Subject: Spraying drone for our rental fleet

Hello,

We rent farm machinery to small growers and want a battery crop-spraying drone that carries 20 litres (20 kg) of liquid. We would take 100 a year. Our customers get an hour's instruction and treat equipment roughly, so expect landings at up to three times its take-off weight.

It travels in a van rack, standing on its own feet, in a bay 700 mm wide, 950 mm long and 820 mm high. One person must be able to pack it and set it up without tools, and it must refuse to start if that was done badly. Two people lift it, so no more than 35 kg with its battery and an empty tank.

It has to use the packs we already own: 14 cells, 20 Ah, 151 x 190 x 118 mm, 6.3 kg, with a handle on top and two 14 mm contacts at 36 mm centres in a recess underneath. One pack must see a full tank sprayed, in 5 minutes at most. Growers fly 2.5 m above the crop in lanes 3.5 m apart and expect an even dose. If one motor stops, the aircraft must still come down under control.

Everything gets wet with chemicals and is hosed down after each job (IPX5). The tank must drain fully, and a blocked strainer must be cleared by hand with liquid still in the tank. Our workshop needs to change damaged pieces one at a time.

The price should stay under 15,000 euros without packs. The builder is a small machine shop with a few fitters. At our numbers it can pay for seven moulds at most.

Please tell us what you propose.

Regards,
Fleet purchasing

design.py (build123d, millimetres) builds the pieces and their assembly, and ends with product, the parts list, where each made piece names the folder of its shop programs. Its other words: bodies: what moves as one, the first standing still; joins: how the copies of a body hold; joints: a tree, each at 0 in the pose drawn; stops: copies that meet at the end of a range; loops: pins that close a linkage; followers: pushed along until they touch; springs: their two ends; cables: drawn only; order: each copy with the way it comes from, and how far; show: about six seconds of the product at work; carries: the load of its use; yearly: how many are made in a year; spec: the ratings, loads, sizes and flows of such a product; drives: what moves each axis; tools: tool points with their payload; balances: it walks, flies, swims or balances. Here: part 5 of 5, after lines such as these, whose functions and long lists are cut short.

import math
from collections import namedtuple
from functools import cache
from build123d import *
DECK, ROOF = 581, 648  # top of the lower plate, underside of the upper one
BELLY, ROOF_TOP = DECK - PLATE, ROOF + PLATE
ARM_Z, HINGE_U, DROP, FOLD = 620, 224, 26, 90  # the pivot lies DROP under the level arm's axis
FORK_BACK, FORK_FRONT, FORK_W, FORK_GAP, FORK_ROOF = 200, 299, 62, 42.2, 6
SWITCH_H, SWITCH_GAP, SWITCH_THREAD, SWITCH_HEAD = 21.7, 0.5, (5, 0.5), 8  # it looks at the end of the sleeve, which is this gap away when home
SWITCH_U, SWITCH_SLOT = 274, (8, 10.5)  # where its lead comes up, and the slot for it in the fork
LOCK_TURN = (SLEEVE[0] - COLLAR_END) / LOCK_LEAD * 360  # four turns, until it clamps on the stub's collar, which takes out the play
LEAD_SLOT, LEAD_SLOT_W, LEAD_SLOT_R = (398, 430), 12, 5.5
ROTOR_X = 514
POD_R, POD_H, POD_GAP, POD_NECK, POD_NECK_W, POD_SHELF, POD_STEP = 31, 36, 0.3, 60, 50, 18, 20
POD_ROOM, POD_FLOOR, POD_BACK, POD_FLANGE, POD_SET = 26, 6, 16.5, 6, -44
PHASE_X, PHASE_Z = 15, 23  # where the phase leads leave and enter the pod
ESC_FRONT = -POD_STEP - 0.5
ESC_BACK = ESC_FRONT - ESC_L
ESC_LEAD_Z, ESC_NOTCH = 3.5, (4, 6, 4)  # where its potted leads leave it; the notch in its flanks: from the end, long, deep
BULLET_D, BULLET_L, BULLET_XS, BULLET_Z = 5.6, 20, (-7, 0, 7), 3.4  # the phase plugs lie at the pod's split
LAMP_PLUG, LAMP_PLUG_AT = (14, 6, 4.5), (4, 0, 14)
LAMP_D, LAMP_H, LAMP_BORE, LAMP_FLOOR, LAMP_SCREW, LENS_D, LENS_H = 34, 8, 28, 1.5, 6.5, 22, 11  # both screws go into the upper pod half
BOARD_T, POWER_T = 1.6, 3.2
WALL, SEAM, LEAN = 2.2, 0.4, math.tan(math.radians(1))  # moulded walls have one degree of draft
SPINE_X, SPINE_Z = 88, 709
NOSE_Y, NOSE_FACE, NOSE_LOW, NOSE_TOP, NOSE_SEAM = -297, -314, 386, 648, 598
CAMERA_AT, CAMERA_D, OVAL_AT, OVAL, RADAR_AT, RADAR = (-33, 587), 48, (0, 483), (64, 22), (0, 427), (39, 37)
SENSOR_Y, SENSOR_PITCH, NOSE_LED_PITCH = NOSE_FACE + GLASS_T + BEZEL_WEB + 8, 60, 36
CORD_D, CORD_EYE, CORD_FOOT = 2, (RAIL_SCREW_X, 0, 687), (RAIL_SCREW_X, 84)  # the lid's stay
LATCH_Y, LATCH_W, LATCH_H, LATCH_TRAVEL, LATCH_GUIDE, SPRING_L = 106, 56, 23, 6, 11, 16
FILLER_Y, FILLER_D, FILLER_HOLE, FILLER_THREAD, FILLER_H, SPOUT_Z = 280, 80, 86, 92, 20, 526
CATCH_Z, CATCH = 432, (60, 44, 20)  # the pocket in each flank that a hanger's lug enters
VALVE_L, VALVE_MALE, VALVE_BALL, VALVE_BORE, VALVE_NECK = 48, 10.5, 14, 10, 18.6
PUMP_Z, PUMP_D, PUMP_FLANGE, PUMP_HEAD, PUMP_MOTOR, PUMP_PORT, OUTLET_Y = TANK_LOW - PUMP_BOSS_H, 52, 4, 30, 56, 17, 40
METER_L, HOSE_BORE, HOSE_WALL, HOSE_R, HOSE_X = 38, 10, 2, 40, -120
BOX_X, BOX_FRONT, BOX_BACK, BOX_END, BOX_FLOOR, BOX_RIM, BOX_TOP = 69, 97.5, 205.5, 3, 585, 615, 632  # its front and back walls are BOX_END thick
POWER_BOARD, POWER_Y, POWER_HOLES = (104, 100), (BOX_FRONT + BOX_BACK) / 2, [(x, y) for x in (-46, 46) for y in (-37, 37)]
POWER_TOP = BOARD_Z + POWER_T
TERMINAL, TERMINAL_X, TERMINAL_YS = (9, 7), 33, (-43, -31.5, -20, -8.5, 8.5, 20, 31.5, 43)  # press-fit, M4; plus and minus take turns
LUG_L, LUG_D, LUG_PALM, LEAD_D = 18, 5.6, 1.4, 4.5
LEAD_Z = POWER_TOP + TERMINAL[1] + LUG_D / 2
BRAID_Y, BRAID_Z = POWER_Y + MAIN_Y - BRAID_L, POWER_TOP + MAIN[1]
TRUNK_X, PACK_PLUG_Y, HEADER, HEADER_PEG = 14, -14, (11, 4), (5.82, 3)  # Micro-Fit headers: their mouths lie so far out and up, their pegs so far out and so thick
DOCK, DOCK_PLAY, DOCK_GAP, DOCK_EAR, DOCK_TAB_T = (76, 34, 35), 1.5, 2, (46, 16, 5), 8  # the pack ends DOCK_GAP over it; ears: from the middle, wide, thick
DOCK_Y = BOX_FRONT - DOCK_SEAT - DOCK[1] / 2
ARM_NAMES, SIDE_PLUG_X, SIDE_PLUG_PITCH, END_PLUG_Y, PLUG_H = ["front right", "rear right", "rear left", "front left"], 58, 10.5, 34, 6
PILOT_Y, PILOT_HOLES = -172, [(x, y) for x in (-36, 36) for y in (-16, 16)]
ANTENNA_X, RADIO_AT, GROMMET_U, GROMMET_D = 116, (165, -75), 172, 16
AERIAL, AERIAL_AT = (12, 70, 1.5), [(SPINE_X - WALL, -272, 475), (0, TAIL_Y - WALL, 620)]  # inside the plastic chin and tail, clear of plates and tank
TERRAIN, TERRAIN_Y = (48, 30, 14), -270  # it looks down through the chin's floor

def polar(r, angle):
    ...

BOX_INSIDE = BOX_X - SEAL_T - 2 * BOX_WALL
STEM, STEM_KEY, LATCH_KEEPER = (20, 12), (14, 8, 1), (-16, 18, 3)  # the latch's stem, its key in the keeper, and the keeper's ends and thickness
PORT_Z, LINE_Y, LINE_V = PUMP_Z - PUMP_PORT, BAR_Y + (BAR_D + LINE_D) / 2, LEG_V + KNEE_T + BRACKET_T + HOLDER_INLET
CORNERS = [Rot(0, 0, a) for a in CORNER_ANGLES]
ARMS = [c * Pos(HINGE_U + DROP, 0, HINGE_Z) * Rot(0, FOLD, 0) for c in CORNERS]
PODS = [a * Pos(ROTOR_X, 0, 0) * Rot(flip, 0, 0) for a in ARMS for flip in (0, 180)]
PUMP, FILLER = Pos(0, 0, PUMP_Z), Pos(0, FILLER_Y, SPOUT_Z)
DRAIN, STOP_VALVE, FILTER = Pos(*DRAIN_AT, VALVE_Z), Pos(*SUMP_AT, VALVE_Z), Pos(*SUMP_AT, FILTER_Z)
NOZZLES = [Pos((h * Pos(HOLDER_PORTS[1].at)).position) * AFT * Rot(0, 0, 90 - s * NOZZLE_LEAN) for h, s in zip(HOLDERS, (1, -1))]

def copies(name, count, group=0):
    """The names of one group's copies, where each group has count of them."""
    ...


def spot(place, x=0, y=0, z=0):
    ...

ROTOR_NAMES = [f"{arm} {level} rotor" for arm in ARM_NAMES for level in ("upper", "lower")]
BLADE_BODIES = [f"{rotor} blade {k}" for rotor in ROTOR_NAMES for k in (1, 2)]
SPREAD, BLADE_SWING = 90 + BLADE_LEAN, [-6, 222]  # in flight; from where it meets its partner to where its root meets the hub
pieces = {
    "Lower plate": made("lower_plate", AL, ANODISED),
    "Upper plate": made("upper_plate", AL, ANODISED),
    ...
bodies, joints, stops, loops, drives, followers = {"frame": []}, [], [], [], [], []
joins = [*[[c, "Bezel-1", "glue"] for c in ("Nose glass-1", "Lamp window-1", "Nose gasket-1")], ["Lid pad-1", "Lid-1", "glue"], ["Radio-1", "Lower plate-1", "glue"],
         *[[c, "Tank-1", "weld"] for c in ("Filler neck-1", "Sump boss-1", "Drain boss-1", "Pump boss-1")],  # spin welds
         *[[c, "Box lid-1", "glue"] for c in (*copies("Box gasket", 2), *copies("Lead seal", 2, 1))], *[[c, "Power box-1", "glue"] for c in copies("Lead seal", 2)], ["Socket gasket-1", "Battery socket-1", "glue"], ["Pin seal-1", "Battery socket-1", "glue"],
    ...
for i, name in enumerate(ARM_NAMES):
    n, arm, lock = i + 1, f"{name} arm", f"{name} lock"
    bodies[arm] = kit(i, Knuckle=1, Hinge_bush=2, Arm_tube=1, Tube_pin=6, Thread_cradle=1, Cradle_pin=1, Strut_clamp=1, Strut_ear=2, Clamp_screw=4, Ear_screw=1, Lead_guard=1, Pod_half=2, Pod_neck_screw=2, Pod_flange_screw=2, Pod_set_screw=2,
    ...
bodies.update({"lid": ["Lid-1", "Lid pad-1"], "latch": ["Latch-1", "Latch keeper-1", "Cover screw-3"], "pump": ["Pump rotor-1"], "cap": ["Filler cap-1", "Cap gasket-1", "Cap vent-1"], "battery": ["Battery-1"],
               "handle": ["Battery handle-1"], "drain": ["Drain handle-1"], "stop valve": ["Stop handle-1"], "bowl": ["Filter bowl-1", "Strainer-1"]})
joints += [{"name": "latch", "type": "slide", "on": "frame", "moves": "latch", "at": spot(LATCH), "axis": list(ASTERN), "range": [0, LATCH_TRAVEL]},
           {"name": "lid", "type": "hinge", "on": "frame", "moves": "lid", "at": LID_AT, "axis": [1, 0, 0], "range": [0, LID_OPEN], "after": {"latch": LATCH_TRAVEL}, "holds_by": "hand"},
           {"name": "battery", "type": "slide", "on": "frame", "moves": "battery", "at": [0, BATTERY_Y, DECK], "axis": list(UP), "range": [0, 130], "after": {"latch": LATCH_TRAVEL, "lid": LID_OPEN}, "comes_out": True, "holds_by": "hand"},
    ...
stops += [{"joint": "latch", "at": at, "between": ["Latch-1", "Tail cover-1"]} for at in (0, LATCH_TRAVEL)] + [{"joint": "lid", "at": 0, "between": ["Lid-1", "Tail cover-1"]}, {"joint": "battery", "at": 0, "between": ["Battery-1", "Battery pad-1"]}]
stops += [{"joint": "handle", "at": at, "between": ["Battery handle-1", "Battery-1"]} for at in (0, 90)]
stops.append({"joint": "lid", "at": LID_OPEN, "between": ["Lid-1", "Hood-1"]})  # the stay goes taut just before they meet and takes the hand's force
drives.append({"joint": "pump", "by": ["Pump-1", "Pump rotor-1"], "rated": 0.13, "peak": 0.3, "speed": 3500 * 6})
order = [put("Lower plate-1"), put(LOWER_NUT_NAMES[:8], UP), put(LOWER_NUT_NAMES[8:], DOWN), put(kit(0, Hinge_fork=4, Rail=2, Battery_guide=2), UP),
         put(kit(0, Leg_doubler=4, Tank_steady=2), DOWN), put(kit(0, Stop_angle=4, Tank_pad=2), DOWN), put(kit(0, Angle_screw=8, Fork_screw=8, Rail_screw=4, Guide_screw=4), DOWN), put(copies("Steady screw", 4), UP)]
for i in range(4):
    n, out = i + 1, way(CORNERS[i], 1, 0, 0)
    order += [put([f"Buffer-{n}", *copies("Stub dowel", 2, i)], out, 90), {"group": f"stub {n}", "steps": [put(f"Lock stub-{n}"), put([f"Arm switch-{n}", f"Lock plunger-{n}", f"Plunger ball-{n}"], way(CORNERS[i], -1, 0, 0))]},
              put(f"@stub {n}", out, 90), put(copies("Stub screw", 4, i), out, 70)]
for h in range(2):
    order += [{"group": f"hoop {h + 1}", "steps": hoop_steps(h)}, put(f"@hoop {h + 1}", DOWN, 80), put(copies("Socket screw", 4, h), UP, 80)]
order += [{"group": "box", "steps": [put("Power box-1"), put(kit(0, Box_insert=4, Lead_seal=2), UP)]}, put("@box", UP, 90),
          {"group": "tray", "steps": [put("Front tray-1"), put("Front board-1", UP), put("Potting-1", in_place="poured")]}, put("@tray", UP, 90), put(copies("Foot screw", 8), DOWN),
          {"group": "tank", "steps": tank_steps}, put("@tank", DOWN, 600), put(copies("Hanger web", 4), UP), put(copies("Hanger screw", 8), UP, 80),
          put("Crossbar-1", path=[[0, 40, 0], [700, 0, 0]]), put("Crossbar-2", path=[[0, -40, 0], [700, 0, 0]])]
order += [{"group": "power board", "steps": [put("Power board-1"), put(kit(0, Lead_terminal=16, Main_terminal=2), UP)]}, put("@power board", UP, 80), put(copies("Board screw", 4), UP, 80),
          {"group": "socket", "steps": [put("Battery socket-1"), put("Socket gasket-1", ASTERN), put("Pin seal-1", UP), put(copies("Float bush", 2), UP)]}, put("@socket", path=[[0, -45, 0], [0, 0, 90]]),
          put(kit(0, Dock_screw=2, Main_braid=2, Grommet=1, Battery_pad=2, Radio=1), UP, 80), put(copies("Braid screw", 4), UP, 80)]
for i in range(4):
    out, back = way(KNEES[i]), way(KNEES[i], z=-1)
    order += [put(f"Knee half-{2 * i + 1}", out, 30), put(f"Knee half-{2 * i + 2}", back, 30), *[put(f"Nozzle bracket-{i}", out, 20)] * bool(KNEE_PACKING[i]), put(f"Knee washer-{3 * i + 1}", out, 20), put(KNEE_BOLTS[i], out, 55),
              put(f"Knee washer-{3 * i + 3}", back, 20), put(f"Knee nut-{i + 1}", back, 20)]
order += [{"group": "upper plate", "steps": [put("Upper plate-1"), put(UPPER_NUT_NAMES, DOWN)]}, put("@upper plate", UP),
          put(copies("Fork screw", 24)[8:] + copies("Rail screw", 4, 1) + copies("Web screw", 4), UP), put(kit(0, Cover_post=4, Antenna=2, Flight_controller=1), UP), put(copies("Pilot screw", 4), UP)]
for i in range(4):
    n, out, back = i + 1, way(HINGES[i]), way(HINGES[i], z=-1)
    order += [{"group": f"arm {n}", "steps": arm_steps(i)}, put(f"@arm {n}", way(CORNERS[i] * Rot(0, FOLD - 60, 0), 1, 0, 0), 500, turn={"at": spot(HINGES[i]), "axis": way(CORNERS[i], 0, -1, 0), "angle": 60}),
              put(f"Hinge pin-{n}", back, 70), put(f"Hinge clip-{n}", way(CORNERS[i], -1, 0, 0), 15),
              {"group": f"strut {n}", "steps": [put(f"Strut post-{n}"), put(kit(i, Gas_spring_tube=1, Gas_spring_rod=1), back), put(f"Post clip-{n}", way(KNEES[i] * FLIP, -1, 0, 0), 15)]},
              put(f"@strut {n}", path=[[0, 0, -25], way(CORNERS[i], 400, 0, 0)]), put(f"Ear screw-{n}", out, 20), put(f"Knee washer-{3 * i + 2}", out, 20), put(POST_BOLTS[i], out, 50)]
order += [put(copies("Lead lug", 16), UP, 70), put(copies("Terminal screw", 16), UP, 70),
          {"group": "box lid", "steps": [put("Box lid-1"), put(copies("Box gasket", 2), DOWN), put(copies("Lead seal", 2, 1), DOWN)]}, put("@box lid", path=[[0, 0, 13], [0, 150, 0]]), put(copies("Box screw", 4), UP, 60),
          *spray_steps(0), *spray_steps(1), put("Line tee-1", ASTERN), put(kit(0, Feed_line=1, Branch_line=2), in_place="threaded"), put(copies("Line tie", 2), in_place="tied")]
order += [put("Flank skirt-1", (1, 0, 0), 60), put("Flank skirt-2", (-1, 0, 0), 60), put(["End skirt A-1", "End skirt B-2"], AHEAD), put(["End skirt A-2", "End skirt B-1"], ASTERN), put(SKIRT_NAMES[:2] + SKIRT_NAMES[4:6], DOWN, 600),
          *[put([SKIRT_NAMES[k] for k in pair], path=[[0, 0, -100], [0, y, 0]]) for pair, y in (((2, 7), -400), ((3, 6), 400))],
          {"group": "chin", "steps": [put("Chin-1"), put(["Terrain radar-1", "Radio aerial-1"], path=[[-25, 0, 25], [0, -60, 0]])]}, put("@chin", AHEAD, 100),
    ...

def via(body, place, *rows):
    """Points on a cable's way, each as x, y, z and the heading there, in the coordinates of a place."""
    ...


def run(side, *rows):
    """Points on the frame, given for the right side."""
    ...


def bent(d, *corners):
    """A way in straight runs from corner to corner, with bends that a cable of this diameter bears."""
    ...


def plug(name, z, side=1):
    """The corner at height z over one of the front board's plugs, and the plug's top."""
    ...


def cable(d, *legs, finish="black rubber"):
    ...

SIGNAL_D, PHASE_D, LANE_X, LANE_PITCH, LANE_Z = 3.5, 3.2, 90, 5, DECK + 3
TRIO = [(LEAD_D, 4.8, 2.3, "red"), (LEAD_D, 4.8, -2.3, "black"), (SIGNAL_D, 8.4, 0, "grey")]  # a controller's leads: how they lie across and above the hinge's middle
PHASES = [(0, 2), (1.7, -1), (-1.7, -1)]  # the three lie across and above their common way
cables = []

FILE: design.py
for i, name in enumerate(ARM_NAMES):
    arm, s, rear = f"{name} arm", 1 if "right" in name else -1, "rear" in name
    for pair in (0, 1):
        up = s * (2 * pair - 1)  # the upper controller's leads keep to one side of the hinge and the lower one's to the other
        for j, (d, v, h, colour) in enumerate(TRIO):
            k, fork = 2 * pair + j, [(s * x, y, z) for x, y, z in (spot(CORNERS[i], u, up * v, z + h) for u, z in ((FORK_BACK - 32, ARM_Z), (FORK_BACK - 10, ARM_Z + 3)))]
            if d == SIGNAL_D:
                home, lane, z = plug(f"{name} {'upper' if up > 0 else 'lower'}", 636 if rear else 626, s), LANE_X + 12 + 5 * (1 - pair), 636
                bay = [*home[::-1], *([(lane, home[0][1] + 25, z), (lane, 85, z)] if rear else []), (*fork[0][:2], 631)]
            else:
                y, lane = POWER_Y + TERMINAL_YS[k if rear else k + 4], LANE_X + k * LANE_PITCH
                bay = [(TERMINAL_X + LUG_L, y, LEAD_Z), *([(BOX_X + 12, y, LEAD_Z)] if rear else [(lane, y, LEAD_Z), (lane, y - 42, LANE_Z), (lane, -70 + 3 * k, LANE_Z)]), fork[0]]
            exit_z = up * (POD_SHELF + ESC_LEAD_Z + v - TRIO[0][1])
            cables.append(cable(d, run(s, *bent(d, *bay, fork[1])), via(arm, ARMS[i], (3, up * v, h, 1, 0, 0), (100, up * v, h, 1, 0, 0), (LEAD_SLOT[0] - 8, -h, up * v, 1, 0, 0),
                                                                       (ROTOR_X + ESC_BACK - 10, -h, exit_z, 1, 0, 0), (ROTOR_X + ESC_BACK, -h, exit_z, 1, 0, 0)), finish=f"{colour} rubber"))
    for pod in PODS[2 * i:2 * i + 2]:  # a loop on each side of a phase plug lets it be drawn out of the open half
        for x, (v, h) in zip(BULLET_XS, PHASES):
            end, top, rise, turn = BULLET_L / 2, PHASE_Z + 0.5, (PHASE_X - h, v), POD_H - POD_FLOOR - 11 + v
            cables += [cable(PHASE_D, via(arm, pod, (ESC_FRONT, -v, PHASE_Z + h, 1, 0, 0), (x - end, -v, PHASE_Z + h, 1, 0, 0), (x, -end - 1, top, 0, -1, 0), (x, -2 * end - 0.5, (top + BULLET_Z) / 2, 0, 0, -1), (x, -end, BULLET_Z, 0, 1, 0))),
                       cable(PHASE_D, via(arm, pod, (x, end, BULLET_Z, 0, 1, 0), ((x + rise[0]) / 2, 2 * end + 1, (BULLET_Z + turn) / 2, rise[0] - x, 0, turn - BULLET_Z), (rise[0], end + 1, turn, 0, -1, 0),
                                          (*rise, POD_H - POD_FLOOR, 0, 0, 1), (*rise, POD_H + 1, 0, 0, 1)))]
    (x, _, z), half = LAMP_PLUG_AT, LAMP_PLUG[0] / 2
    cables += [cable(2, via(arm, PODS[2 * i], (ESC_FRONT, 0, PHASE_Z - 3.3, 1, 0, 0), (-POD_BACK + 1, 0, PHASE_Z - 3.3, 1, 0, 0), (x - half, 0, z, 1, 0, 0))),
               cable(2, via(arm, PODS[2 * i], (x + half, 0, z, 1, 0, 0), (POD_ROOM + 1, 0, 0, 1, 0, 0), (POD_R + LAMP_FLOOR, 0, 0, 1, 0, 0)))]
    home = plug(f"{name} switch", 642, s)
    bay = [(112, 100, 642), (112, -95, 642), (100, home[0][1], 642)] if rear else [(108, -108, 645.5), (84, -108, 645.5)]
    cables.append(cable(3, via("frame", CORNERS[i], (FORK_FRONT - SWITCH_HEAD, 0, ARM_Z + SWITCH_H, -1, 0, 0), (SWITCH_U + 1, 0, ROOF + 1, -1, 0, 1), (SWITCH_U - 22, 0, ROOF + 11, -1, 0, 0), (196, 0, ROOF + 9, -1, 0, -0.2)),
                        run(s, *bent(3, (*polar(176, 45 if rear else -45), ROOF + 1), *bay, *home))))
DOWN_THE_TANK = [(GROMMET_U, 410, 0, -1), (140, 345, -0.77, -1), (95, 285, -0.8, -1)]  # u, z and heading
cables += [cable(2.5, run(s, (ANTENNA_X, -22, ROOF_TOP + 4, 0, -1, 0), (96, -80, ROOF_TOP + 1.7, 0, -1, 0), (96, -140, ROOF_TOP + 1.7, 0, -1, 0), (78, -160, ROOF_TOP + 1.7, -1, -0.2, 0), (29, PILOT_Y, ROOF_TOP + 9, -1, 0, 0))) for s in (1, -1)]
for s, name in ((1, "trunk A"), (-1, "trunk B")):
    mouth, home = (TRUNK_X + HEADER[0], POWER_Y, POWER_TOP + HEADER[1]), plug(name, 632, s)
    cables.append(cable(LEAD_D, run(s, *bent(LEAD_D, mouth, (TERMINAL_X + 2, *mouth[1:]), (BOX_INSIDE - 4, POWER_Y, LEAD_Z), (BOX_X + 11, POWER_Y, LEAD_Z), (LANE_X + 2, POWER_Y - 18, 632), (LANE_X + 2, -116, 632), *home))))
for name in ("pilot A", "pilot B", "pilot C", "pilot D"):
    x, y, z = plug(name, 0)[1]
    cables.append(cable(5, run(1, (x, PILOT_Y - 21, ROOF_TOP + 9, 0, -1, 0), (x, -215, ROOF - 9, 0, 0, -1), (x, y, z, 0, 0, -1))))
for name, *way_down in (("camera", (CAMERA_AT[0], -255, CAMERA_AT[1]), (CAMERA_AT[0], SENSOR_Y + 22, CAMERA_AT[1])),
                        ("radar", (-40, -256, 600), (RADAR_AT[0], -256, RADAR_AT[1]), (RADAR_AT[0], SENSOR_Y + 16, RADAR_AT[1])),
                        ("terrain", (40, -256, 600), (12, TERRAIN_Y + 10, 440), (12, TERRAIN_Y + 10, NOSE_LOW + WALL + TERRAIN[2])),
                        ("light", (30, -268, 600), (OVAL_AT[0], -268, OVAL_AT[1]), (OVAL_AT[0], SENSOR_Y + BOARD_T + 6, OVAL_AT[1]))):
    home = plug(name, 614)
    cables.append(cable(3, run(1, *bent(3, *home[::-1], (home[0][0], -225, 614), *way_down))))
for name, d, v, lane, high, end in (("pump", 4, -2.5, 118, 616, via("frame", CORNERS[2], (24, -2, PUMP_Z - 50, -1, 0, 0))),
                                    ("meter", 3, 2.5, 126, 622, run(-1, (44, 59, PORT_Z + 4, -1, 0, -0.3), (15, OUTLET_Y + METER_L / 2, PORT_Z, -1, 0, 0)))):
    x, y, _ = spot(CORNERS[2], GROMMET_U, v)
    cables.append(cable(d, run(-1, *bent(d, *plug(name, high, -1)[::-1], (84, -120, high - 10), (lane, -100, DECK + 4), (lane, 60, DECK + 4), (-x, y, DECK + 22), (-x, y, BELLY - 3))),
                        via("frame", CORNERS[2], *[(u, v, z, a, 0, b) for u, z, a, b in DOWN_THE_TANK]), end))
cables += [
    cable(3, run(1, (0, DOCK_Y + DOCK[1] / 2, BRAID_Z - 4, 0, 1, 0), (0, BOX_FRONT + BOX_END, BRAID_Z - 4, 0, 1, 0), (0, POWER_Y + PACK_PLUG_Y - HEADER[0], POWER_TOP + HEADER[1], 0, 1, 0))),
    cable(4, run(1, *bent(4, (RADIO_AT[0] - 8, RADIO_AT[1] - 16, DECK + 7), (RADIO_AT[0] - 8, -106, DECK + 7), (100, -120, DECK + 9), *plug("radio", 620)))),
    cable(2.5, run(1, (RADIO_AT[0] + 4, RADIO_AT[1] - 16, DECK + 4, 0, -1, 0), (128, -126, DECK + 3, -1, -1, 0), (78, -184, DECK + 10, -0.3, -1, 0.1), (70, -230, DECK + 10, 0, -1, 0),
                   (76, AERIAL_AT[0][1], 550, 0.2, 0, -1), (AERIAL_AT[0][0] - AERIAL[2], AERIAL_AT[0][1], AERIAL_AT[0][2] + AERIAL[1] / 2, 0, 0, -1))),
    cable(2.5, run(1, *bent(2.5, (RADIO_AT[0] - 12, RADIO_AT[1] + 16, DECK + 4), (RADIO_AT[0] - 12, -50, DECK + 4), (132, -38, LANE_Z), (132, 100, LANE_Z), (113, 150, LANE_Z), (110, 180, LANE_Z), (78, 211, DECK + 10),
                            (14, 211, 606), (0, AERIAL_AT[1][1] - AERIAL[2], AERIAL_AT[1][2])))),
]
# The lid's stay: polyester cord, knotted behind the lid's eye and under the upper plate; it lies beside the battery when the lid is shut.
cables.append(cable(CORD_D, via("lid", Pos(CORD_EYE), (0, 4, 0, 0, -1, 0), (0, -4, 0, 0, -1, 0)),
                    run(1, (CORD_FOOT[0], -79, 686, 0, -1, 0), (CORD_FOOT[0], -79, ROOF_TOP + 8, 0, 1, 0), (CORD_FOOT[0], CORD_FOOT[1] - 8, ROOF_TOP + 8, 0, 1, 0), (*CORD_FOOT, ROOF_TOP, 0, 0, -1), (*CORD_FOOT, ROOF, 0, 0, -1)), finish="black plastic"))

ARM_JOINTS, LOCK_JOINTS = [f"{name} arm" for name in ARM_NAMES], [f"{name} lock" for name in ARM_NAMES]
product = {
    "name": "Folding coaxial crop-spraying drone, 20 litres",
    "yearly": 100,
    "pieces": pieces,
    "bodies": bodies,
    "joins": joins,
    "joints": joints,
    "stops": stops,
    "loops": loops,
    "followers": followers,
    "drives": drives,
    "springs": [{"copy": "Latch spring-1", "from": ["latch", [0, LATCH_Y + STEM[1] / 2, SPINE_Z - LATCH_GUIDE + 4.5]], "to": ["frame", [0, LATCH_Y + STEM[1] / 2 + SPRING_L, SPINE_Z - LATCH_GUIDE + 4.5]]}],
    "tools": [{"on": "Tank-1", "at": [0, 0, CATCH_Z], "payload_kg": 20}],
    "carries": [{"on": ["Tank-1"], "newtons": 200}],
    "balances": True,
    "cables": cables,
    "order": order,
    "show": [{"move": dict.fromkeys(ARM_JOINTS, FOLD), "seconds": 1.6}, {"move": dict.fromkeys(LOCK_JOINTS, LOCK_TURN), "seconds": 0.9}, {"move": dict.fromkeys(BLADE_BODIES, SPREAD), "seconds": 0.8},
             {"light": True, "seconds": 0.2}, {"move": dict.fromkeys([*ROTOR_NAMES, "pump"], 720), "seconds": 2, "steady": True}],
    # The tank is at the air's pressure; from the pump on, the flow is at 3 bar
    "spec": {"grams": 28800, "volts": 52, "loads": [{"in": c, "bar": 3} for c in copies("Nozzle holder", 2)],
             "flows": [*[{"of": "water", "bar": 0, "in": spot(FILLER, z=FILLER_H / 2), "out": spot(p, z=10), "open": {"stop valve": 0}, "shut": {"stop valve": 90}, "bore": 3} for p in NOZZLES],
                       {"of": "water", "bar": 0, "in": spot(FILLER, z=FILLER_H / 2), "out": spot(DRAIN, z=4 - VALVE_L / 2), "open": {"drain": 90}, "shut": {"drain": 0}, "bore": 8}]},
}
